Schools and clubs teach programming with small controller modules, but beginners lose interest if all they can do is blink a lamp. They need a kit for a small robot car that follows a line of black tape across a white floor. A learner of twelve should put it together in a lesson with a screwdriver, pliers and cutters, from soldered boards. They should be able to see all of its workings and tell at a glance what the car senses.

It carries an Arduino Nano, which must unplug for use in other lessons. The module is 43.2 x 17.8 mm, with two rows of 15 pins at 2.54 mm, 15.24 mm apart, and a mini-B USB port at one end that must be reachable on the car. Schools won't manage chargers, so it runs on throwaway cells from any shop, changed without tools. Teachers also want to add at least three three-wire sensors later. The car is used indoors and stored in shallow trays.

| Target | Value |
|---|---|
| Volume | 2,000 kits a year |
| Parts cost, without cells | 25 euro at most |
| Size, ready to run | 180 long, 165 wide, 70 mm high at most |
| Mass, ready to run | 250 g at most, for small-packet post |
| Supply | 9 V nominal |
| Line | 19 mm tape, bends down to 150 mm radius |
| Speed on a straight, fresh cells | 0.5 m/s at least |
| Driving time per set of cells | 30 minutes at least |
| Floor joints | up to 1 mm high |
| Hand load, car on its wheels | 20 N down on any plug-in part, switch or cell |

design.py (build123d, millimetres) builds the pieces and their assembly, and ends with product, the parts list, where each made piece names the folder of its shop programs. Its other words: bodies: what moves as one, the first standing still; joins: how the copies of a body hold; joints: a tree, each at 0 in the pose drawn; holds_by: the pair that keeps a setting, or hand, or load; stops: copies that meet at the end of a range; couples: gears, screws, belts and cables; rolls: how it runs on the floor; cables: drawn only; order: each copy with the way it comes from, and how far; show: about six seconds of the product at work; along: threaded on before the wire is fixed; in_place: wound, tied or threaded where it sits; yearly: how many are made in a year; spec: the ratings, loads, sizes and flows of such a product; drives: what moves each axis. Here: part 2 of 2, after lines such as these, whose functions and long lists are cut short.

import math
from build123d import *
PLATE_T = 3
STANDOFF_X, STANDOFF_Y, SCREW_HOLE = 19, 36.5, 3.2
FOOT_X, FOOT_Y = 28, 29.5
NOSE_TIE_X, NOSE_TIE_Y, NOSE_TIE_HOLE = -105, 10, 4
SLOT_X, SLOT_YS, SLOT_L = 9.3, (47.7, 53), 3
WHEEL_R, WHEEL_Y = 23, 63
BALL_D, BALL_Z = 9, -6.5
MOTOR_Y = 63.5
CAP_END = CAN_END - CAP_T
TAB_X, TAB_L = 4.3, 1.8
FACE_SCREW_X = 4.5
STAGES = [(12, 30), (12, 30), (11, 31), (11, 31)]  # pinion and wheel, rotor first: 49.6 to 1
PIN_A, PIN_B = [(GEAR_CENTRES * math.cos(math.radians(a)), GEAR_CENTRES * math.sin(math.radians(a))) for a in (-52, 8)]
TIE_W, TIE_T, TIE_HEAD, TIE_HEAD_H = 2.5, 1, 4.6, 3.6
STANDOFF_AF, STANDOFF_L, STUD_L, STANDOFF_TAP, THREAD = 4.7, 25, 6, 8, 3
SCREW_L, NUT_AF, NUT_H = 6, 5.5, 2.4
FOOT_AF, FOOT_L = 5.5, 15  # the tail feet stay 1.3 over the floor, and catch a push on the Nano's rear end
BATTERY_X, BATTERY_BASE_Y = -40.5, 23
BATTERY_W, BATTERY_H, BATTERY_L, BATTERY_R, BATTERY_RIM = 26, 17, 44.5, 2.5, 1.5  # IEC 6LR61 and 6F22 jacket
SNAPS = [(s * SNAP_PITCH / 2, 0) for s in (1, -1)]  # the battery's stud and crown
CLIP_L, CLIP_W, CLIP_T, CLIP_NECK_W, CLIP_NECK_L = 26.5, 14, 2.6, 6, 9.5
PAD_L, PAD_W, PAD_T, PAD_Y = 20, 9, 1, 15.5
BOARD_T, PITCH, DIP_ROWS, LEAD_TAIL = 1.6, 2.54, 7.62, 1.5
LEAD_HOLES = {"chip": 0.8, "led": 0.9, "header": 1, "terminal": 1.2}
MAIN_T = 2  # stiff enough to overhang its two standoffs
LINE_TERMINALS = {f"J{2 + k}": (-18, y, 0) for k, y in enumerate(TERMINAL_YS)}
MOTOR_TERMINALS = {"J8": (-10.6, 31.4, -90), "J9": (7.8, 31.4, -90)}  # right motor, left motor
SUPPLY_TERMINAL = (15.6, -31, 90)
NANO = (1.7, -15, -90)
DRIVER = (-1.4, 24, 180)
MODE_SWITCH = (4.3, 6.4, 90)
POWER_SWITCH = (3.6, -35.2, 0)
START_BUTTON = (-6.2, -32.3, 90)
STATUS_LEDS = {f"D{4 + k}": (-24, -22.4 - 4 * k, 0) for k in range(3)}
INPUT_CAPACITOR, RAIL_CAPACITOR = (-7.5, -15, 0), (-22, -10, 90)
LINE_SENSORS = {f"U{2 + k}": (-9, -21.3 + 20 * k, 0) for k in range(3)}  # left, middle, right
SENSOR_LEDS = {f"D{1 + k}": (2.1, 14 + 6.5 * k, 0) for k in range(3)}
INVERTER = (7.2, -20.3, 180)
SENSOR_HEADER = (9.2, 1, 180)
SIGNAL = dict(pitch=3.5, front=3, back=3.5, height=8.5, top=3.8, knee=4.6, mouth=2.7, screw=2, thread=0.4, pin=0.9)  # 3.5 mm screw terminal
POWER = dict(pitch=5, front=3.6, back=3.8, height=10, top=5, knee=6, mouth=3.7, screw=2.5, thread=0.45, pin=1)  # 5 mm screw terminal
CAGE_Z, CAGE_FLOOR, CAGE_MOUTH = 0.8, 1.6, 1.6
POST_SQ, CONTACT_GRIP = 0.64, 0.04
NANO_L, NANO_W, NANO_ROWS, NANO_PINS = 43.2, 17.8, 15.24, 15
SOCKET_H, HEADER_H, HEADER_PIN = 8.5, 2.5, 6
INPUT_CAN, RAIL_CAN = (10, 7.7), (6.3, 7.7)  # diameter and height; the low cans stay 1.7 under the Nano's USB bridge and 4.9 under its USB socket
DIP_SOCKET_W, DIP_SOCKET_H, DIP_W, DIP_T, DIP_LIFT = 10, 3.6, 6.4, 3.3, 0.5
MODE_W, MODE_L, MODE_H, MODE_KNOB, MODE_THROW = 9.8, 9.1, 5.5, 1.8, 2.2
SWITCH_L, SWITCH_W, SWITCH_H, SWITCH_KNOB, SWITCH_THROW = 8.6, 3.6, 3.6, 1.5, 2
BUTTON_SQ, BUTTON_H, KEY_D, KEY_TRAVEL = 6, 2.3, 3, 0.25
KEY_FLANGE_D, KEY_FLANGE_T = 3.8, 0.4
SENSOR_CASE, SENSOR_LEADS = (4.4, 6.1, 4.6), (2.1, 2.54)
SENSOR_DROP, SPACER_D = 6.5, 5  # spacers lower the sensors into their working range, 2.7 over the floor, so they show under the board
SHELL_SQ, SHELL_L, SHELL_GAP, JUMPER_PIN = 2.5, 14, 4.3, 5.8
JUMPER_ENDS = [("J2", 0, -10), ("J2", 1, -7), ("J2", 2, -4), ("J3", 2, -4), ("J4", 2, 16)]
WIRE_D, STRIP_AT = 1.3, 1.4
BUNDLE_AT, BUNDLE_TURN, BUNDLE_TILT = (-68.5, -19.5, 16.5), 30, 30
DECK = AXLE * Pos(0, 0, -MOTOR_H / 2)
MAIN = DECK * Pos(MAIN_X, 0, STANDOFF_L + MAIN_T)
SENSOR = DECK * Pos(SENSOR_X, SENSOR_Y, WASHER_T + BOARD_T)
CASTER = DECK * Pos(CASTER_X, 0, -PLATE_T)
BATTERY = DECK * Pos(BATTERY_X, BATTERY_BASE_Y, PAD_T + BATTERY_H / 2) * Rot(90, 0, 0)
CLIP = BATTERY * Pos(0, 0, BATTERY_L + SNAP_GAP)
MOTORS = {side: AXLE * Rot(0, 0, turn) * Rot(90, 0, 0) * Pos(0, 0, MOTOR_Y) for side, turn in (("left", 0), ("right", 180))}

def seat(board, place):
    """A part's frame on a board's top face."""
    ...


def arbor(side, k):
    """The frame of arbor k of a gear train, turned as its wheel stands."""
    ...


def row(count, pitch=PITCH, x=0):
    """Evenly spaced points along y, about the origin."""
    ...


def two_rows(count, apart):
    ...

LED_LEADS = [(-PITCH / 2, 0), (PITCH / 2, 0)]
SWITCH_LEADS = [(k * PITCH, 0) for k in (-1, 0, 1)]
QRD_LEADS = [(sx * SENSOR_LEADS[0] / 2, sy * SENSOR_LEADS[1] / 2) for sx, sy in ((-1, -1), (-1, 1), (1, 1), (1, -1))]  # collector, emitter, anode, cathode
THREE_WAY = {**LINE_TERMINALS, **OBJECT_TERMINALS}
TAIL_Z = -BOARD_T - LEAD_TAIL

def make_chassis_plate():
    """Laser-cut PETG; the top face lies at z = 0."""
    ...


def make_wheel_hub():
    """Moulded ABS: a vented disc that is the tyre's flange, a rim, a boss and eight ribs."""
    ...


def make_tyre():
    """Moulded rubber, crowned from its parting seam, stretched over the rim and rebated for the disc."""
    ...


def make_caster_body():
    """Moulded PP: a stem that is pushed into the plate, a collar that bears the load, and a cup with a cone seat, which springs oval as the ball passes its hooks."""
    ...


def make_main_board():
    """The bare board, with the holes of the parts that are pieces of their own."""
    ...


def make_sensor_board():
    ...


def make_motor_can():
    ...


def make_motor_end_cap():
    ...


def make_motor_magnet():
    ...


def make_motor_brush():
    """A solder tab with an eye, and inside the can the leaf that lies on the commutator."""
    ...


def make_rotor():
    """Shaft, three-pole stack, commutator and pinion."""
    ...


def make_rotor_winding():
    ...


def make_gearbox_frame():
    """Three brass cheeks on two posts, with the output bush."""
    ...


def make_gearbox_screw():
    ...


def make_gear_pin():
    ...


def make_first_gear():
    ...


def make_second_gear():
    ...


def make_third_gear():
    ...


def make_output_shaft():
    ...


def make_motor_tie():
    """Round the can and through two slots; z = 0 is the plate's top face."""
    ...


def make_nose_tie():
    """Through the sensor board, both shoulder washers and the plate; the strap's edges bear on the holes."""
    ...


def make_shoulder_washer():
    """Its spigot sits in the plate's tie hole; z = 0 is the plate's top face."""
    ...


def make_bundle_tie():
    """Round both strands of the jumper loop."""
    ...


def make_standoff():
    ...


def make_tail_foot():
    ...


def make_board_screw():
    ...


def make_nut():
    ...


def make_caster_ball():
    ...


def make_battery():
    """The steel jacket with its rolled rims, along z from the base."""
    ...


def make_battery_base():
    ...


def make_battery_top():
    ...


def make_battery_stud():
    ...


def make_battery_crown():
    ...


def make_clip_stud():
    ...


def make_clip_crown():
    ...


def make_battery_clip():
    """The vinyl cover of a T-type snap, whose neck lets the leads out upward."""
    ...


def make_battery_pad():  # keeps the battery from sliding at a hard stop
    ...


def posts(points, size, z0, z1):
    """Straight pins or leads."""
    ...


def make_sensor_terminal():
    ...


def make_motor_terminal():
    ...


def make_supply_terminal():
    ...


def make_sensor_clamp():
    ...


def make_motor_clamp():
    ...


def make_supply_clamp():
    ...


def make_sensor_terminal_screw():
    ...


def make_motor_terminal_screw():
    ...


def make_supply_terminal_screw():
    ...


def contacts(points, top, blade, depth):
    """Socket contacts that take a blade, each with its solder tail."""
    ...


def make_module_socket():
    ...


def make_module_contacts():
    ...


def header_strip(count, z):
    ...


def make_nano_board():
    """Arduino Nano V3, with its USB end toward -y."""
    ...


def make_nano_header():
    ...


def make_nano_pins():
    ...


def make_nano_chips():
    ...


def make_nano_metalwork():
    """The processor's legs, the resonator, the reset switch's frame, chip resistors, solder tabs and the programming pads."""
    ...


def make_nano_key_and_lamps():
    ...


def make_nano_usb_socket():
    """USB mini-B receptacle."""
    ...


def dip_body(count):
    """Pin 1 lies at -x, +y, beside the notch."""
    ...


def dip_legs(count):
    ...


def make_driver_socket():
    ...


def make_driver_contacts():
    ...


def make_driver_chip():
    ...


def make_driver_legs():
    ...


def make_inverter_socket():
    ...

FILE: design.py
def make_inverter_contacts():
    return contacts(two_rows(7, DIP_ROWS), DIP_SOCKET_H - 0.4, (0.25, 0.5), 2.6)


def make_inverter_chip():
    return dip_body(7)


def make_inverter_legs():
    return dip_legs(7)


def make_mode_switch():
    with BuildPart() as body:
        Box(MODE_W, MODE_L, MODE_H, align=(Align.CENTER, Align.CENTER, Align.MIN))
        add(posts(row(3), (MODE_KNOB + MODE_THROW, 1.6), MODE_H - 1.2, MODE_H), mode=Mode.SUBTRACT)
        add(posts(row(3), (MODE_W - 1, 1.6), MODE_H - 1.2, MODE_H - 0.75), mode=Mode.SUBTRACT)
    return body.part


def make_mode_slider():
    with BuildPart() as slider:
        add(posts([(0, 0)], (MODE_KNOB + 2 * MODE_THROW, 1.5), MODE_H - 1.2, MODE_H - 0.8))
        add(posts([(0, 0)], (MODE_KNOB, 1.5), MODE_H - 0.8, MODE_H + 0.9))
    return slider.part


def make_mode_switch_pins():
    return posts(two_rows(3, DIP_ROWS), (0.3, 0.6), TAIL_Z, 0)


def make_power_switch():
    with BuildPart() as body:
        Box(SWITCH_L - 0.6, SWITCH_W, SWITCH_H - 0.3, align=(Align.CENTER, Align.CENTER, Align.MIN))
        add(posts([(0, 0)], (4 + SWITCH_THROW + 0.4, 2.3), 1.5, SWITCH_H), mode=Mode.SUBTRACT)
    return body.part


def make_power_switch_frame():
    with BuildPart() as frame:
        Box(SWITCH_L, SWITCH_W, SWITCH_H, align=(Align.CENTER, Align.CENTER, Align.MIN))
        Box(SWITCH_L - 0.6, SWITCH_W, SWITCH_H - 0.3, align=(Align.CENTER, Align.CENTER, Align.MIN), mode=Mode.SUBTRACT)
        add(posts([(0, 0)], (SWITCH_KNOB + SWITCH_THROW, SWITCH_KNOB + 0.2), 0, SWITCH_H), mode=Mode.SUBTRACT)
        add(posts(SWITCH_LEADS, (0.5, 0.3), TAIL_Z, 0))
    return frame.part


def make_power_slider():
    with BuildPart() as slider:
        add(posts([(0, 0)], (4, 2.2), 1.5, SWITCH_H - 0.35))
        add(posts([(0, 0)], (SWITCH_KNOB, SWITCH_KNOB), 1.5, SWITCH_H + 2.2))
    return slider.part


def make_start_button():
    with BuildPart() as body:
        Box(BUTTON_SQ, BUTTON_SQ, BUTTON_H, align=(Align.CENTER, Align.CENTER, Align.MIN))
        with GridLocations(BUTTON_SQ - 1.6, BUTTON_SQ - 1.6, 2, 2):  # staked pips
            Cylinder(0.45, BUTTON_H + 0.6, align=(Align.CENTER, Align.CENTER, Align.MIN))
        with Locations((0, 0, BUTTON_H)):
            Hole(KEY_FLANGE_D / 2 + 0.05, KEY_FLANGE_T + KEY_TRAVEL)
    return body.part


def make_start_button_frame():
    with BuildPart() as frame:
        with BuildSketch(Plane.XY.offset(BUTTON_H)):
            Rectangle(BUTTON_SQ, BUTTON_SQ)
            Circle(KEY_D / 2 + 0.1, mode=Mode.SUBTRACT)
            with GridLocations(BUTTON_SQ - 1.6, BUTTON_SQ - 1.6, 2, 2):
                Circle(0.45, mode=Mode.SUBTRACT)
        extrude(amount=0.3)
        add(posts([(sx * (BUTTON_SQ + 1.4) / 2, y) for sx in (-1, 1) for _, y in row(2, 4.5)], (1.4, 0.7), 0, 0.4))
    return frame.part


def make_start_key():
    with BuildPart() as key:
        with BuildSketch(Plane.XY.offset(BUTTON_H)):
            Circle(KEY_D / 2)
        extrude(amount=1)
        fillet(key.edges().sort_by(Axis.Z)[-1], 0.4)
        with BuildSketch(Plane.XY.offset(BUTTON_H)):
            Circle(KEY_FLANGE_D / 2)
        extrude(amount=-KEY_FLANGE_T)
    return key.part


def capacitor_can(diameter, height):
    with BuildPart() as can:
        r = diameter / 2
        with BuildSketch(Plane.XZ) as section:
            with Locations((0, 1)):
                Rectangle(r, height - 1, align=(Align.MIN, Align.MIN))
            fillet(section.vertices().group_by(Axis.X)[-1], 0.5)
            with Locations((r + 0.2, 3)):  # sealing bead
                Circle(0.6, mode=Mode.SUBTRACT)
        revolve(axis=Axis.Z)
        add(posts([(-r + 0.6, 0), (r - 0.6, 0)], (2.6, 0.9), 0, 0.25))
        add(posts([(-r + 1.6, 0), (r - 1.6, 0)], (0.6, 0.9), 0, 1.2))
    return can.part


def capacitor_base(diameter, height):
    with BuildPart() as base:
        with BuildSketch() as outline:
            Rectangle(diameter + 0.3, diameter + 0.3)
            chamfer(outline.vertices().group_by(Axis.X)[0], 1.2)
        extrude(amount=2)
        with Locations((0, 0, 2)):
            Hole(diameter / 2, 1)
        add(capacitor_can(diameter, height), mode=Mode.SUBTRACT)
    return base.part


def make_input_capacitor():
    return capacitor_can(*INPUT_CAN)


def make_input_capacitor_base():
    return capacitor_base(*INPUT_CAN)


def make_rail_capacitor():
    return capacitor_can(*RAIL_CAN)


def make_rail_capacitor_base():
    return capacitor_base(*RAIL_CAN)


def led(diameter, height):
    r = diameter / 2
    with BuildPart() as lamp:
        with BuildSketch(Plane.XZ):
            with BuildLine():
                Polyline((0, height), (0, 0), (r + 0.4, 0), (r + 0.4, 1), (r, 1), (r, height - r))
                TangentArc((r, height - r), (0, height), tangent=(0, 1))
            make_face()
        revolve(axis=Axis.Z)
        add(posts(LED_LEADS, (0.5, 0.5), TAIL_Z, 0))
    return lamp.part


def make_status_led():
    return led(3, 5.2)


def make_sensor_led():
    return led(5, 8.6)


def make_line_sensor():
    """Emitter and phototransistor side by side, looking down from under the board."""
    with BuildPart() as case:
        with Locations((0, 0, -BOARD_T - SENSOR_DROP)):
            Box(*SENSOR_CASE, align=(Align.CENTER, Align.CENTER, Align.MAX))
        with BuildSketch(Plane.XY.offset(-BOARD_T - SENSOR_DROP - SENSOR_CASE[2])):
            with GridLocations(SENSOR_LEADS[0], 0, 2, 1):
                RectangleRounded(1.5, 4, 0.4)
        extrude(amount=0.4, mode=Mode.SUBTRACT)
    return case.part


def make_line_sensor_leads():
    return posts(QRD_LEADS, (0.5, 0.5), -BOARD_T - SENSOR_DROP, 0.8)


def make_sensor_spacer():
    """Between the board and the sensor's back: it sets the height and stiffens the leads."""
    with BuildPart() as spacer:
        with BuildSketch(Plane.XY.offset(-BOARD_T)):
            Circle(SPACER_D / 2)
            with Locations(*QRD_LEADS):
                Circle(LEAD_HOLES["chip"] / 2, mode=Mode.SUBTRACT)
        extrude(amount=-SENSOR_DROP)
    return spacer.part


def make_sensor_header():
    return header_strip(5, 0)


def make_sensor_header_pin():
    return posts([(0, 0)], (POST_SQ, POST_SQ), TAIL_Z, HEADER_H + HEADER_PIN)


def make_jumper_shell():
    """A one-way 2.54 crimp housing, along z from its nose."""
    with BuildPart() as shell:
        Box(SHELL_SQ, SHELL_SQ, SHELL_L, align=(Align.CENTER, Align.CENTER, Align.MIN))
        add(posts([(0, 0)], (1.6, 1.6), 0.8, SHELL_L), mode=Mode.SUBTRACT)
        add(posts([(0, 0)], (0.9, 0.9), 0, 1), mode=Mode.SUBTRACT)
        add(posts([(1, 0)], (0.6, 1.4), 4, 6), mode=Mode.SUBTRACT)  # latch window
        add(posts(row(2, 1.2, x=1), (0.6, 0.2), 6, 10), mode=Mode.SUBTRACT)  # slits beside the latch
    return shell.part


def make_jumper_pin():
    with BuildPart() as pin:
        add(posts([(0, 0)], (1.6, 1.6), 0.8, SHELL_L - 3))
        add(posts([(0, 0)], (POST_SQ, POST_SQ), -JUMPER_PIN, 1))
    return pin.part


def make_jumper_socket():
    with BuildPart() as socket:
        add(posts([(0, 0)], (1.6, 1.6), 0.8, SHELL_L - 3))
        add(posts([(0, 0)], [POST_SQ - CONTACT_GRIP] * 2, 0, HEADER_PIN + 0.5), mode=Mode.SUBTRACT)
    return socket.part


# ================================================================ where the copies stand
def poles(place, ways, kind):
    return [seat(MAIN, place) * Pos(*p) for p in row(ways, kind["pitch"])]


SIDES = list(MOTORS)
WHEELS = [arbor(side, 4) * Pos(0, 0, WHEEL_Y - MOTOR_Y) for side in SIDES]
STANDOFFS = [DECK * Pos(STANDOFF_X, s * STANDOFF_Y) for s in (-1, 1)]
TAIL_FEET = [DECK * Pos(FOOT_X, s * FOOT_Y, -PLATE_T) * Rot(180, 0, 0) for s in (-1, 1)]  # upside down, with their nuts on the deck
NANO_STRIPS = [seat(MAIN, NANO) * Pos(s * NANO_ROWS / 2, 0) for s in (-1, 1)]
MODE_SLIDERS = [seat(MAIN, MODE_SWITCH) * Pos(*p) for p in row(3, x=-MODE_THROW / 2)]
HEADER_PINS = [seat(SENSOR, SENSOR_HEADER) * Pos(*p) for p in reversed(row(5))]
FEMALE_SHELLS = [at * Pos(0, 0, HEADER_H) for at in HEADER_PINS]
MALE_SHELLS = [poles(LINE_TERMINALS[ref], 3, SIGNAL)[pole] * Rot(0, 0, splay) * Pos(-SHELL_GAP, 0, CAGE_FLOOR + POST_SQ / 2) * Rot(0, -90, 0)
               for ref, pole, splay in JUMPER_ENDS]
BUNDLE = DECK * Pos(*BUNDLE_AT) * Rot(0, 0, BUNDLE_TURN) * Rot(BUNDLE_TILT, 0, 0)

if __name__ == "__main__":
    hub, tyre, can, cap, magnet, brush = make_wheel_hub(), make_tyre(), make_motor_can(), make_motor_end_cap(), make_motor_magnet(), make_motor_brush()
    rotor, winding, gearbox, gearbox_screw, gear_pin = make_rotor(), make_rotor_winding(), make_gearbox_frame(), make_gearbox_screw(), make_gear_pin()
    first, second, third, output = make_first_gear(), make_second_gear(), make_third_gear(), make_output_shaft()
    motor_tie, standoff, screw, nut, pad = make_motor_tie(), make_standoff(), make_board_screw(), make_nut(), make_battery_pad()
    tail_foot = make_tail_foot()
    sensor_terminal, sensor_clamp, motor_terminal, motor_clamp = make_sensor_terminal(), make_sensor_clamp(), make_motor_terminal(), make_motor_clamp()
    sensor_screw, motor_screw, supply_screw = make_sensor_terminal_screw(), make_motor_terminal_screw(), make_supply_terminal_screw()
    supply_clamp, module_socket, module_contacts = make_supply_clamp(), make_module_socket(), make_module_contacts()
    nano_header, nano_pins, status_led, sensor_led = make_nano_header(), make_nano_pins(), make_status_led(), make_sensor_led()
    line_sensor, sensor_leads, header_pin, mode_slider = make_line_sensor(), make_line_sensor_leads(), make_sensor_header_pin(), make_mode_slider()
    shell, jumper_pin, jumper_socket, washer, spacer = make_jumper_shell(), make_jumper_pin(), make_jumper_socket(), make_shoulder_washer(), make_sensor_spacer()
    assembly = Compound(children=[
        DECK * make_chassis_plate(),  # Chassis plate-1
        *[at * hub for at in WHEELS],  # Wheel hub
        *[at * tyre for at in WHEELS],  # Tyre
        CASTER * make_caster_body(),  # Caster body-1
        CASTER * Pos(0, 0, BALL_Z) * make_caster_ball(),  # Caster ball-1
        *[at * can for at in MOTORS.values()],  # Motor can
        *[at * cap for at in MOTORS.values()],  # Motor end cap
        *[at * Rot(0, 0, a) * magnet for at in MOTORS.values() for a in (0, 180)],  # Motor magnet
        *[at * Rot(0, 0, a) * brush for at in MOTORS.values() for a in (0, 180)],  # Motor brush
        *[arbor(side, 0) * rotor for side in SIDES],  # Rotor
        *[arbor(side, 0) * winding for side in SIDES],  # Rotor winding
        *[at * gearbox for at in MOTORS.values()],  # Gearbox frame
        *[at * Pos(s * FACE_SCREW_X, 0) * gearbox_screw for at in MOTORS.values() for s in (-1, 1)],  # Gearbox screw
        *[at * Pos(*p) * gear_pin for at in MOTORS.values() for p in (PIN_A, PIN_B)],  # Gear pin
        *[arbor(side, 1) * first for side in SIDES],  # First gear
        *[arbor(side, 2) * second for side in SIDES],  # Second gear
        *[arbor(side, 3) * third for side in SIDES],  # Third gear
        *[arbor(side, 4) * output for side in SIDES],  # Output shaft
        *[DECK * Pos(0, s * y) * motor_tie for s in (-1, 1) for y in SLOT_YS],  # Motor tie
        *[at * standoff for at in STANDOFFS],  # Standoff
        *[at * tail_foot for at in TAIL_FEET],  # Tail foot
        *[at * Pos(0, 0, -PLATE_T - NUT_H) * nut for at in STANDOFFS + TAIL_FEET],  # Nut
        *[at * Pos(0, 0, STANDOFF_L + MAIN_T) * screw for at in STANDOFFS],  # Board screw
        MAIN * Pos(0, 0, -MAIN_T) * make_main_board(),  # Main board-1
        *[seat(MAIN, at) * sensor_terminal for at in THREE_WAY.values()],  # Sensor terminal
        *[pole * sensor_clamp for at in THREE_WAY.values() for pole in poles(at, 3, SIGNAL)],  # Sensor clamp
        *[pole * sensor_screw for at in THREE_WAY.values() for pole in poles(at, 3, SIGNAL)],  # Sensor terminal screw
        *[seat(MAIN, at) * motor_terminal for at in MOTOR_TERMINALS.values()],  # Motor terminal
        *[pole * motor_clamp for at in MOTOR_TERMINALS.values() for pole in poles(at, 2, SIGNAL)],  # Motor clamp
        *[pole * motor_screw for at in MOTOR_TERMINALS.values() for pole in poles(at, 2, SIGNAL)],  # Motor terminal screw
        seat(MAIN, SUPPLY_TERMINAL) * make_supply_terminal(),  # Supply terminal-1
        *[pole * supply_clamp for pole in poles(SUPPLY_TERMINAL, 2, POWER)],  # Supply clamp
        *[pole * supply_screw for pole in poles(SUPPLY_TERMINAL, 2, POWER)],  # Supply terminal screw
        *[at * module_socket for at in NANO_STRIPS],  # Module socket
        *[at * module_contacts for at in NANO_STRIPS],  # Module contacts
        seat(MAIN, NANO) * make_nano_board(),  # Nano board-1
        *[at * nano_header for at in NANO_STRIPS],  # Nano header
        *[at * nano_pins for at in NANO_STRIPS],  # Nano pins
        seat(MAIN, NANO) * make_nano_chips(),  # Nano chips-1
        seat(MAIN, NANO) * make_nano_metalwork(),  # Nano metalwork-1
        seat(MAIN, NANO) * make_nano_key_and_lamps(),  # Nano key and lamps-1
        seat(MAIN, NANO) * make_nano_usb_socket(),  # Nano USB socket-1
        seat(MAIN, DRIVER) * make_driver_socket(),  # Driver socket-1
        seat(MAIN, DRIVER) * make_driver_contacts(),  # Driver contacts-1
        seat(MAIN, DRIVER) * make_driver_chip(),  # Driver chip-1
        seat(MAIN, DRIVER) * make_driver_legs(),  # Driver legs-1
        seat(MAIN, MODE_SWITCH) * make_mode_switch(),  # Mode switch-1
        *[at * mode_slider for at in MODE_SLIDERS],  # Mode slider
        seat(MAIN, MODE_SWITCH) * make_mode_switch_pins(),  # Mode switch pins-1
        seat(MAIN, POWER_SWITCH) * make_power_switch(),  # Power switch-1
        seat(MAIN, POWER_SWITCH) * make_power_switch_frame(),  # Power switch frame-1
        seat(MAIN, POWER_SWITCH) * Pos(-SWITCH_THROW / 2, 0) * make_power_slider(),  # Power slider-1
        seat(MAIN, START_BUTTON) * make_start_button(),  # Start button-1
        seat(MAIN, START_BUTTON) * make_start_button_frame(),  # Start button frame-1
        seat(MAIN, START_BUTTON) * make_start_key(),  # Start key-1
        seat(MAIN, INPUT_CAPACITOR) * make_input_capacitor(),  # Input capacitor-1
        seat(MAIN, INPUT_CAPACITOR) * make_input_capacitor_base(),  # Input capacitor base-1
        seat(MAIN, RAIL_CAPACITOR) * make_rail_capacitor(),  # Rail capacitor-1
        seat(MAIN, RAIL_CAPACITOR) * make_rail_capacitor_base(),  # Rail capacitor base-1
        *[seat(MAIN, at) * status_led for at in STATUS_LEDS.values()],  # Status LED
        SENSOR * Pos(0, 0, -BOARD_T) * make_sensor_board(),  # Sensor board-1
        *[seat(SENSOR, at) * line_sensor for at in LINE_SENSORS.values()],  # Line sensor
        *[seat(SENSOR, at) * sensor_leads for at in LINE_SENSORS.values()],  # Line sensor leads
        *[seat(SENSOR, at) * spacer for at in LINE_SENSORS.values()],  # Sensor spacer
        *[seat(SENSOR, at) * sensor_led for at in SENSOR_LEDS.values()],  # Sensor LED
        seat(SENSOR, INVERTER) * make_inverter_socket(),  # Inverter socket-1
        seat(SENSOR, INVERTER) * make_inverter_contacts(),  # Inverter contacts-1
        seat(SENSOR, INVERTER) * make_inverter_chip(),  # Inverter chip-1
        seat(SENSOR, INVERTER) * make_inverter_legs(),  # Inverter legs-1
        seat(SENSOR, SENSOR_HEADER) * make_sensor_header(),  # Sensor header-1
        *[at * header_pin for at in HEADER_PINS],  # Sensor header pin
        *[DECK * Pos(NOSE_TIE_X, s * NOSE_TIE_Y) * washer for s in (-1, 1)],  # Shoulder washer
        DECK * Pos(NOSE_TIE_X, 0) * Rot(0, 0, 90) * make_nose_tie(),  # Nose tie-1
        *[at * shell for at in FEMALE_SHELLS + MALE_SHELLS],  # Jumper shell
        *[at * jumper_socket for at in FEMALE_SHELLS],  # Jumper socket
        *[at * jumper_pin for at in MALE_SHELLS],  # Jumper pin
        BUNDLE * make_bundle_tie(),  # Bundle tie-1
        *[DECK * Pos(BATTERY_X, s * PAD_Y) * pad for s in (-1, 1)],  # Battery pad
        BATTERY * make_battery(),  # Battery-1
        BATTERY * make_battery_base(),  # Battery base-1
        BATTERY * make_battery_top(),  # Battery top-1
        BATTERY * Pos(*SNAPS[0], BATTERY_L) * make_battery_stud(),  # Battery stud-1
        BATTERY * Pos(*SNAPS[1], BATTERY_L) * make_battery_crown(),  # Battery crown-1
        CLIP * make_battery_clip(),  # Battery clip-1
        CLIP * Pos(*SNAPS[1]) * Rot(180, 0, 0) * make_clip_stud(),  # Clip stud-1
        CLIP * Pos(*SNAPS[0]) * Rot(180, 0, 0) * make_clip_crown(),  # Clip crown-1
    ])


# ================================================================ product
def point(frame, x=0, y=0, z=0):
    return list((frame * Pos(x, y, z)).position)


def way(frame, x, y, z):
    return [b - a for a, b in zip(point(frame), point(frame, x, y, z))]


def copies(name, first, last=None):
    return [f"{name}-{k}" for k in range(first, (last or first) + 1)]


def share(name, k, each):
    """The copies of a piece that belong to unit k (from 1), where each unit has so many."""
    return copies(name, (k - 1) * each + 1, k * each)


def unit(name, **parts):
    """The pieces of one bought unit: material, finish and grams of each."""
    return {piece.replace("_", " "): {"bought": name, "material": material, "finish": finish, "grams": grams} for piece, (material, finish, grams) in parts.items()}


def screw_terminal(use, name, kind, colour, grams):
    """Housing, cage and screw of a terminal block."""
    thread = lambda male, low, high: [{"male": male, "d": kind["screw"], "pitch": kind["thread"], "from": [0, 0, high], "to": [0, 0, low]}]
    return {f"{use} terminal": {"bought": name, "material": "PA6", "finish": colour, "grams": grams[0]},
            f"{use} clamp": {"bought": name, "material": "brass", "finish": "nickel", "grams": grams[1], "threads": thread(False, CAGE_FLOOR + CAGE_MOUTH, kind["knee"])},
            f"{use} terminal screw": {"bought": name, "material": "steel", "finish": "zinc steel", "grams": grams[2], "threads": thread(True, CAGE_FLOOR + POST_SQ, kind["knee"] + 1)}}


def terminal_block(use, k, ways):
    return [f"{use} terminal-{k}", *share(f"{use} clamp", k, ways), *share(f"{use} terminal screw", k, ways)]


def cable(finish, points, start, end):
    """A wire through points, which leaves and arrives along the given ways."""
    ways = [start, *[list((Vector(c) - Vector(b)).normalized() + (Vector(b) - Vector(a)).normalized()) for a, b, c in zip(points, points[1:], points[2:])], end]
    return {"d": WIRE_D, "finish": finish, "through": [["chassis", p, list(Vector(w).normalized())] for p, w in zip(points, ways)]}


def jumper(k, finish):
    """Wire k of the ribbon. Each station is the black wire's place and the step to its neighbour."""
    to_loop = [((-99.5, -4.5, 28), (0, 2, 0)), ((-91, -6, 30.5), (0.2, 1.6, -0.4)), ((-80.5, -10.5, 27), (-0.3, 0.8, -1.15))]
    loop = [(at, (-0.2, 0.3, -WIRE_D)) for at in ((-64.5, -31.5, 12), (-60.5, -38, 10), (-55.3, -38.2, 9.5), (-52.5, -34.3, 10.5), (-54, -29.3, 12))]
    from_loop = [((-72.5, -10, 25.5), (0, 0.7, -1.15)), ((-71.5, 0, 30), (-0.1, 0.6, -1.2)), ((-65, 6.5, 31), (-0.3, 1.1, -0.9)), ((-56.5, 7.5, 31), (0, 2.3, -0.5))]
    along = lambda stations: [point(DECK, *(Vector(at) + Vector(step) * k)) for at, step in stations]
    in_tie = lambda s: [point(BUNDLE, s * WIRE_D / 2, s * -y, (2 - k) * WIRE_D) for y in (TIE_W, -TIE_W)]
    points = [point(FEMALE_SHELLS[k], z=SHELL_L - 3), point(FEMALE_SHELLS[k], z=SHELL_L + 1), *along(to_loop), *in_tie(-1), *along(loop), *in_tie(1),
              *along(from_loop), point(MALE_SHELLS[k], z=SHELL_L + 2), point(MALE_SHELLS[k], z=SHELL_L - 3)]
    return cable(finish, points, way(FEMALE_SHELLS[k], 0, 0, 1), way(MALE_SHELLS[k], 0, 0, -1))


def lead(finish, start, leaving, route, pole):
    """A lead from a tab or the clip, along a route over the deck, into a terminal's pole."""
    height = CAGE_FLOOR + WIRE_D / 2
    points = [start, *[point(DECK, *p) for p in route], point(pole, -6, 0, height), point(pole, -STRIP_AT, 0, height)]
    return cable(finish, points, leaving, way(pole, 1, 0, 0))


def stripped_end(pole):
    """The bare conductor of a lead, under its terminal's screw."""
    return cable(TIN, [point(pole, x, 0, CAGE_FLOOR + POST_SQ / 2) for x in (-STRIP_AT, STRIP_AT)], way(pole, 1, 0, 0), way(pole, 1, 0, 0)) | {"d": POST_SQ}


def motor_lead(finish, side, tab, route, pole):
    return lead(finish, point(MOTORS[side], tab * TAB_X, 0, CAP_END - TAB_L), way(MOTORS[side], 0, 0, -1), route, pole)


def battery_lead(finish, x, route, pole):
    return lead(finish, point(CLIP, x, CLIP_NECK_L, CLIP_T / 2), way(CLIP, 0.4, 1, 0), route, pole)


def put(names, frame=DECK, direction=(0, 0, 1), travel=25):
    return {"put": names, "from": way(frame, *direction), "travel": travel}


def gearmotor(k):
    single = ("Motor can", "Motor end cap", "Rotor", "Rotor winding", "Gearbox frame", "First gear", "Second gear", "Third gear", "Output shaft")
    return [f"{name}-{k}" for name in single] + [c for name in ("Motor magnet", "Motor brush", "Gearbox screw", "Gear pin") for c in share(name, k, 2)]


TRAIN = ["rotor", "first gear", "second gear", "third gear", "wheel"]
TRAIN_PIECES = ["Rotor", "First gear", "Second gear", "Third gear", "Output shaft"]
RED, BLACK, BLUE = "#d4231c plastic", "black plastic", "#2447c8 plastic"
GREEN, TIN = "#3fae2f plastic", "tin"
RIGHT_POLES, LEFT_POLES = [poles(at, 2, SIGNAL) for at in MOTOR_TERMINALS.values()]
SUPPLY_POLES = poles(SUPPLY_TERMINAL, 2, POWER)
DOWN = (0, 0, -1)

product = {
    "name": "Line follower robot kit",
    "yearly": 2000,
    "pieces": {
        "Chassis plate": {"folder": "chassis_plate", "material": "PETG", "finish": "#1f72f0 plastic"},  # translucent
        "Wheel hub": {"folder": "wheel_hub", "material": "ABS", "finish": "#2e2e31 plastic"},
        "Tyre": {"folder": "tyre", "material": "rubber NR", "finish": "black rubber"},
        "Caster body": {"folder": "caster_body", "material": "PP", "finish": "#dfe8fa plastic"},  # translucent
        "Main board": {"folder": "main_board", "material": "FR4", "finish": RED},
        "Sensor board": {"folder": "sensor_board", "material": "FR4", "finish": RED},
        **unit("acetal ball 9 mm", Caster_ball=("acetal (POM)", "white plastic", 0.55)),
        **unit("N20 gearmotor 6 V 300 rpm 0.4 A with 50:1 spur gearbox",
               Motor_can=("steel", "zinc steel", 2.3), Motor_end_cap=("PA6", BLACK, 0.3), Motor_magnet=("ferrite", "dark grey paint", 0.55),
               Motor_brush=("phosphor bronze", TIN, 0.02), Rotor=("steel", "steel", 1.3), Rotor_winding=("copper", "copper", 0.6),
               Gearbox_frame=("brass", "brass", 2.6), Gearbox_screw=("steel", "steel", 0.03), Gear_pin=("steel", "steel", 0.035),
               First_gear=("steel", "steel", 0.12), Second_gear=("steel", "steel", 0.13), Third_gear=("steel", "steel", 0.16), Output_shaft=("steel", "steel", 0.85)),
        **unit("cable tie 100 x 2.5", Motor_tie=("PA6", BLACK, 0.25), Nose_tie=("PA6", BLACK, 0.2), Bundle_tie=("PA6", BLACK, 0.12)),
        "Standoff": {"bought": "hex standoff M3 x 25, male-female", "material": "brass", "finish": "brass", "grams": 3.9,
                     "threads": [{"male": True, "d": THREAD, "pitch": 0.5, "from": [0, 0, 0], "to": [0, 0, -STUD_L]},
                                 {"male": False, "d": THREAD, "pitch": 0.5, "from": [0, 0, STANDOFF_L], "to": [0, 0, STANDOFF_L - STANDOFF_TAP]}]},
        "Tail foot": {"bought": "nylon hex standoff M3 x 15, male-female", "material": "PA6", "finish": BLACK, "grams": 0.45,
                      "threads": [{"male": True, "d": THREAD, "pitch": 0.5, "from": [0, 0, 0], "to": [0, 0, -STUD_L]},
                                  {"male": False, "d": THREAD, "pitch": 0.5, "from": [0, 0, FOOT_L], "to": [0, 0, FOOT_L - STANDOFF_TAP]}]},
        **unit("nylon shoulder washer M3, flange 7 x 2, spigot 3.8 x 2.5", Shoulder_washer=("PA6", "white plastic", 0.08)),
        **unit("nylon LED spacer for four leads, 5 x 6.5", Sensor_spacer=("PA6", "white plastic", 0.13)),
        "Nut": {"bought": "ISO4032 M3"},
        "Board screw": {"bought": "ISO7045 M3x6"},
        **screw_terminal("Sensor", "screw terminal 3.5 mm, 3-way, 10 A", SIGNAL, GREEN, (0.4, 0.27, 0.11)),
        **screw_terminal("Motor", "screw terminal 3.5 mm, 2-way, 10 A", SIGNAL, GREEN, (0.3, 0.27, 0.11)),
        **screw_terminal("Supply", "screw terminal 5 mm, 2-way, 16 A", POWER, "#6cc47a plastic", (0.5, 0.5, 0.25)),
        **unit("socket strip 2.54 mm, 15-way", Module_socket=("PBT-GF30", BLACK, 0.8), Module_contacts=("phosphor bronze", TIN, 0.6)),
        **unit("Arduino Nano V3 controller module 5 V", Nano_board=("FR4", "#1f4f8f plastic", 2.4), Nano_header=("PBT-GF30", BLACK, 0.3),
               Nano_pins=("brass", TIN, 0.7), Nano_chips=("epoxy", "#2b2b2d plastic", 0.35), Nano_metalwork=("brass", TIN, 0.25),
               Nano_key_and_lamps=("PC", "#f1ead2 plastic", 0.02), Nano_USB_socket=("brass", "nickel", 0.8)),
        **unit("IC socket DIP-16", Driver_socket=("PBT-GF30", BLACK, 0.55), Driver_contacts=("phosphor bronze", TIN, 0.4)),
        **unit("L293D dual H-bridge motor driver 600 mA, DIP-16", Driver_chip=("epoxy", "#2b2b2d plastic", 0.85), Driver_legs=("copper", TIN, 0.2)),
        **unit("DIP switch 3-way", Mode_switch=("PBT-GF30", "#ee4034 plastic", 0.6), Mode_slider=("PA6", "white plastic", 0.01), Mode_switch_pins=("brass", TIN, 0.03)),
        **unit("slide switch SPDT 1 A", Power_switch=("PA6", BLACK, 0.1), Power_switch_frame=("brass", "nickel", 0.12), Power_slider=("PA6", BLACK, 0.03)),
        **unit("tactile switch 6 x 6", Start_button=("PA6", BLACK, 0.12), Start_button_frame=("brass", "nickel", 0.07), Start_key=("PA6", "#d8401c plastic", 0.01)),
        **unit("electrolytic capacitor 330 uF 25 V, 10 x 7.7", Input_capacitor=("tinned copper and aluminium", "aluminium", 0.95), Input_capacitor_base=("PPS-GF40", BLACK, 0.15)),
        **unit("electrolytic capacitor 220 uF 16 V, 6.3 x 7.7", Rail_capacitor=("tinned copper and aluminium", "aluminium", 0.4), Rail_capacitor_base=("PPS-GF40", BLACK, 0.06)),
        **unit("clear 3 mm LED 20 mA", Status_LED=("epoxy", "#f6e4e0 plastic", 0.08)),
        **unit("red 5 mm LED 20 mA", Sensor_LED=("epoxy", "#e8200e plastic", 0.25)),

        **unit("QRD1114 reflective infrared sensor", Line_sensor=("PC", BLACK, 0.18), Line_sensor_leads=("copper", TIN, 0.02)),
        **unit("IC socket DIP-14", Inverter_socket=("PBT-GF30", BLACK, 0.5), Inverter_contacts=("phosphor bronze", TIN, 0.35)),
        **unit("74HC14 hex Schmitt inverter, DIP-14", Inverter_chip=("epoxy", "#2b2b2d plastic", 0.8), Inverter_legs=("copper", TIN, 0.17)),
        **unit("pin header 2.54 mm, 5-way", Sensor_header=("PBT-GF30", RED, 0.1), Sensor_header_pin=("brass", TIN, 0.04)),
        **unit("jumper wire ends, female to male, 2.54 mm", Jumper_shell=("PA6", BLACK, 0.06), Jumper_socket=("phosphor bronze", TIN, 0.1), Jumper_pin=("brass", TIN, 0.12)),
        **unit("self-adhesive grip pad 20 x 9 x 1, with a reusable gel face", Battery_pad=("polyurethane gel", "clear", 0.2)),
        **unit("9 V alkaline battery 6LR61, 550 mAh", Battery=("steel", "#1e9a3c paint", 43), Battery_base=("steel", "steel", 1), Battery_top=("PS", BLACK, 0.4),
               Battery_stud=("steel", "nickel", 0.4), Battery_crown=("steel", "nickel", 0.5)),
        **unit("9 V snap clip, T type", Battery_clip=("PVC", BLACK, 1), Clip_stud=("brass", "nickel", 0.4), Clip_crown=("brass", "nickel", 0.5)),
    },
    "bodies": {
        "chassis": ["Chassis plate-1"],
        **{f"{side} {name}": [f"{piece}-{k}"] + {"rotor": [f"Rotor winding-{k}"], "wheel": [f"Wheel hub-{k}", f"Tyre-{k}"]}.get(name, [])
           for k, side in enumerate(SIDES, 1) for name, piece in zip(TRAIN, TRAIN_PIECES)},
        "caster ball": ["Caster ball-1"],
        "power slider": ["Power slider-1"],
        "start key": ["Start key-1"],
        **{f"mode slider {k}": [f"Mode slider-{k}"] for k in (1, 2, 3)},
    },
    "joins": [
        *[[f"Wheel hub-{k}", f"Output shaft-{k}", "press"] for k in (1, 2)],
        *[[f"Tyre-{k}", f"Wheel hub-{k}", "press"] for k in (1, 2)],
        ["Caster body-1", "Chassis plate-1", "press"],
        ["Caster ball-1", "Caster body-1", "snap"],
        *[[strap, held, "tie"] for k in (1, 2) for strap in share("Motor tie", k, 2) for held in (f"Motor can-{k}", "Chassis plate-1")],
        *[["Nose tie-1", held, "tie"] for held in ("Sensor board-1", "Chassis plate-1")],
        *[[part, "Main board-1", "solder"] for part in (
            *copies("Sensor clamp", 1, 18), *copies("Motor clamp", 1, 4), *copies("Supply clamp", 1, 2), *copies("Module contacts", 1, 2), *copies("Status LED", 1, 3),
            "Driver contacts-1", "Mode switch pins-1", "Power switch frame-1", "Start button frame-1", "Input capacitor-1", "Rail capacitor-1")],
        *[[part, "Sensor board-1", "solder"] for part in (*copies("Line sensor leads", 1, 3), *copies("Sensor LED", 1, 3), "Inverter contacts-1", *copies("Sensor header pin", 1, 5))],
        # the sockets' contacts are sprung leaves that grip their pins and let them out again
        *[[f"Nano pins-{k}", f"Module contacts-{k}", "press"] for k in (1, 2)],
        ["Driver legs-1", "Driver contacts-1", "press"],
        ["Inverter legs-1", "Inverter contacts-1", "press"],
        *[[f"Jumper socket-{k}", f"Sensor header pin-{k}", "press"] for k in range(1, 6)],
        *[[grip, "Chassis plate-1", "glue"] for grip in copies("Battery pad", 1, 2)],
        *[["Battery-1", grip, "rests"] for grip in copies("Battery pad", 1, 2)],  # the gel's tack holds it, and it peels off by hand
        # the crowns' petals spring over the studs, and are pulled off by hand
        ["Clip stud-1", "Battery crown-1", "press"],
        ["Clip crown-1", "Battery stud-1", "press"],
    ],
    "joints": [
        *[{"name": f"{side} {name}", "type": "hinge", "on": "chassis", "moves": f"{side} {name}", "at": point(arbor(side, k)), "axis": [0, -1, 0]}
          for side in SIDES for k, name in reversed(list(enumerate(TRAIN)))],
        {"name": "caster", "type": "ball", "on": "chassis", "moves": "caster ball", "at": point(CASTER, z=BALL_Z), "axis": [0, -1, 0]},
        {"name": "power switch", "type": "slide", "on": "chassis", "moves": "power slider", "at": point(seat(MAIN, POWER_SWITCH), z=SWITCH_H),
         "axis": way(MAIN, 1, 0, 0), "range": [0, SWITCH_THROW], "holds_by": ["Power slider-1", "Power switch-1"]},
        {"name": "start button", "type": "slide", "on": "chassis", "moves": "start key", "at": point(seat(MAIN, START_BUTTON), z=BUTTON_H),
         "axis": way(MAIN, *DOWN), "range": [0, KEY_TRAVEL], "holds_by": ["Start key-1", "Start button-1"]},  # the unit's own dome springs it back
        *[{"name": f"mode {k}", "type": "slide", "on": "chassis", "moves": f"mode slider {k}", "at": point(at, z=MODE_H),
           "axis": way(at, 1, 0, 0), "range": [0, MODE_THROW], "holds_by": [f"Mode slider-{k}", "Mode switch-1"]} for k, at in enumerate(MODE_SLIDERS, 1)],
    ],
    "stops": [
        *[{"joint": "power switch", "at": at, "between": ["Power slider-1", "Power switch frame-1"]} for at in (0, SWITCH_THROW)],
        {"joint": "start button", "at": 0, "between": ["Start key-1", "Start button frame-1"]},
        {"joint": "start button", "at": KEY_TRAVEL, "between": ["Start key-1", "Start button-1"]},
        *[{"joint": f"mode {k}", "at": at, "between": [f"Mode slider-{k}", "Mode switch-1"]} for k in (1, 2, 3) for at in (0, MODE_THROW)],
    ],
    "couples": [{"follows": f"{side} {TRAIN[k]}", "drive": f"{side} {TRAIN[k + 1]}", "ratio": -STAGES[k][1] / STAGES[k][0],
                 "between": [f"{TRAIN_PIECES[k]}-{n}", f"{TRAIN_PIECES[k + 1]}-{n}"]} for n, side in enumerate(SIDES, 1) for k in (3, 2, 1, 0)],
    "drives": [{"joint": f"{side} wheel", "by": [f"Motor can-{k}", f"Rotor-{k}"], "rated": 0.012, "peak": 0.049, "speed": 1800, "brake": False}
               for k, side in enumerate(SIDES, 1)],
    "rolls": {"along": [-1, 0, 0], "wheels": [[f"{side} wheel", f"Tyre-{k}"] for k, side in enumerate(SIDES, 1)] + [["caster.turn", "Caster ball-1"]]},
    # Source: an alkaline 9 V block of 2 ohm, through the slide switch. It keeps 7.4 V at a start or stall (0.8 A in all).
    # Rails, each behind a reverse diode and a resettable fuse of its own, which holds 1.1 A on VM and 0.35 A on +5V, and trips at a short:
    #        VM, 7.8 V and 0.27 A at rated torque, with 220 uF. A start or stall draws 0.65 A; the driver cuts out if it overheats. The drives' peak
    #        is the motor's stall at 6 V; the battery gives three quarters of it, over twice the torque at which the tyres slip.
    #        +5V, 0.15 A, from an LF50 with 330 uF at its input, for the Nano, the driver's logic, the buzzer, the LEDs and the sensor board.
    #        It needs 5.7 V at the battery; a start on a worn cell (7.2 V, 3 ohm) leaves 4.9 V on the rail.
    # Left motor: L293D outputs 1 and 2 (600 mA), terminal J9, red and blue lead. Right motor: outputs 3 and 4, terminal J8, red and blue lead.
    #        Both enables are pulled low, so the wheels stand while the Nano starts or is programmed.
    # Line sensors: analogue, by the sensor header, the grey, violet and blue jumpers and terminals J2 to J4 to Nano A0 to A2, which learns
    #        black and white at each start; black and white wires carry ground and +5V. The 74HC14 drives the sensor board's LEDs.
    # The slide switch is the stop: it cuts the motors' rail, which USB does not feed. There are no brakes, encoders or fans.
    "cables": [
        *[jumper(k, finish) for k, finish in enumerate((BLACK, "white plastic", "#a9a6b0 plastic", "#8a4fd0 plastic", "#3f66dc plastic"))],
        motor_lead(RED, "left", -1, [(-2, -32.5, 7), (6, -33.5, 14), (13, -28, 20.5), (14, 0, 20.5), (13, 26, 10), (11, 38, 12), (9.5, 45, 21.5), (6.5, 43, 27.5)], LEFT_POLES[1]),
        motor_lead(BLUE, "left", 1, [(4.3, -31.5, 7.5), (5, -26, 16), (8, -15, 20.5), (10, 10, 17), (9, 28, 11), (8, 38, 13.5), (6, 44, 22), (3, 42.5, 27.5)], LEFT_POLES[0]),
        motor_lead(RED, "right", 1, [(-4.3, 30, 5.5), (-8, 18, 7), (-17, 13, 11), (-24, 21, 15), (-24, 32, 16), (-21, 43.5, 16), (-17.5, 46.5, 24)], RIGHT_POLES[0]),
        motor_lead(BLUE, "right", -1, [(3.8, 31.5, 7), (0, 25, 13.5), (-10, 21, 16), (-20, 27, 13.5), (-20, 36, 14), (-17, 44, 16), (-14, 46.5, 24)], RIGHT_POLES[1]),
        battery_lead(RED, -0.8, [(-37.5, -28.3, 23), (-30, -31.3, 22.3), (-20.5, -36, 19.5), (-10, -40, 17.6), (-1, -43.5, 19.3), (5, -45.5, 23), (8, -43.5, 27.5)], SUPPLY_POLES[1]),
        battery_lead(BLACK, 0.8, [(-35.5, -26.8, 23), (-28, -29, 22.3), (-15, -33, 20.5), (-4, -37.5, 19), (4, -42.5, 21), (9.5, -45, 24.5), (12.5, -43, 27.5)], SUPPLY_POLES[0]),
        *[stripped_end(pole) for pole in LEFT_POLES + RIGHT_POLES + SUPPLY_POLES],
    ],
    "order": [
        *[{"group": f"line sensor {k}", "steps": [{"put": [f"Line sensor-{k}", f"Line sensor leads-{k}"]}, put([f"Sensor spacer-{k}"])]} for k in (1, 2, 3)],
        {"group": "sensor board", "steps": [
            {"put": ["Sensor board-1"]},
            put(["Inverter socket-1", "Inverter contacts-1"]),
            put(["Sensor header-1", *copies("Sensor header pin", 1, 5)]),
            put(copies("Sensor LED", 1, 3)),
            *[put([f"@line sensor {k}"], direction=DOWN) for k in (1, 2, 3)],
            put(["Inverter chip-1", "Inverter legs-1"])]},
        {"group": "main board", "steps": [
            {"put": ["Main board-1"]},
            put(["Input capacitor-1", "Input capacitor base-1"]),
            put(["Rail capacitor-1", "Rail capacitor base-1"]),
            put(["Start button-1", "Start button frame-1", "Start key-1"]),
            put(["Power switch-1", "Power switch frame-1", "Power slider-1"]),
            *[put([lamp]) for lamp in copies("Status LED", 1, 3)],
            put(["Driver socket-1", "Driver contacts-1"]),
            put(["Mode switch-1", *copies("Mode slider", 1, 3), "Mode switch pins-1"]),
            *[put([f"Module socket-{k}", f"Module contacts-{k}"]) for k in (1, 2)],
            *[put(terminal_block("Sensor", k, 3)) for k in range(1, 7)],
            *[put(terminal_block("Motor", k, 2)) for k in (1, 2)],
            put(terminal_block("Supply", 1, 2)),
            put(["Driver chip-1", "Driver legs-1"])]},
        {"group": "caster", "steps": [{"put": ["Caster body-1"]}, put(["Caster ball-1"], direction=DOWN, travel=12)]},
        *[{"group": f"{side} wheel", "steps": [{"put": [f"Wheel hub-{k}"]}, put([f"Tyre-{k}"], MOTORS[side], DOWN, 12)]} for k, side in enumerate(SIDES, 1)],
        # each wheel is pressed on while its motor can still be backed up
        *[{"group": f"{side} drive", "steps": [{"put": gearmotor(k)}, put([f"@{side} wheel"], MOTORS[side])]} for k, side in enumerate(SIDES, 1)],
        {"put": ["Chassis plate-1"]},
        put(["@caster"], direction=DOWN),
        *[put([f"@{side} drive"]) for side in SIDES],
        {"put": copies("Motor tie", 1, 4), "in_place": "tied"},
        put(copies("Shoulder washer", 1, 2), travel=10),
        put(["@sensor board"]),
        {"put": ["Nose tie-1"], "in_place": "tied"},
        put(copies("Standoff", 1, 2)),
        put(copies("Nut", 1, 2), direction=DOWN),
        put(copies("Tail foot", 1, 2), direction=DOWN),
        put(copies("Nut", 3, 4)),
        put(["@main board"]),
        put(copies("Board screw", 1, 2)),
        put(["Nano board-1", *copies("Nano header", 1, 2), *copies("Nano pins", 1, 2), "Nano chips-1", "Nano metalwork-1", "Nano key and lamps-1", "Nano USB socket-1"]),
        put(copies("Battery pad", 1, 2), travel=10),
        {"put": ["Battery-1", "Battery base-1", "Battery top-1", "Battery stud-1", "Battery crown-1"], "path": [way(DECK, 0, 0, 3), way(DECK, 0, 80, 0)]},
        put(["Battery clip-1", "Clip stud-1", "Clip crown-1"], CLIP),
        *[put([f"Jumper shell-{k}", f"Jumper socket-{k}"]) for k in range(1, 6)],
        # a terminal's screw is backed off for its pin or lead, then tightened as drawn
        *[put([f"Jumper shell-{k + 5}", f"Jumper pin-{k}"], at, travel=15) for k, at in enumerate(MALE_SHELLS, 1)],
        {"put": ["Bundle tie-1"], "in_place": "tied"},
    ],
    "show": [
        {"move": {"power switch": SWITCH_THROW}, "seconds": 0.5},
        {"light": True, "seconds": 0.5},
        {"move": {"start button": KEY_TRAVEL}, "seconds": 0.25},
        {"move": {"start button": 0}, "seconds": 0.25},
        {"move": {"roll": 300}, "seconds": 3.5},
        {"move": {"power switch": 0}, "seconds": 0.5},
        {"light": False, "seconds": 0.5},
    ],
    "spec": {"size": [160, 145, 61], "grams": 200, "volts": 9},
}
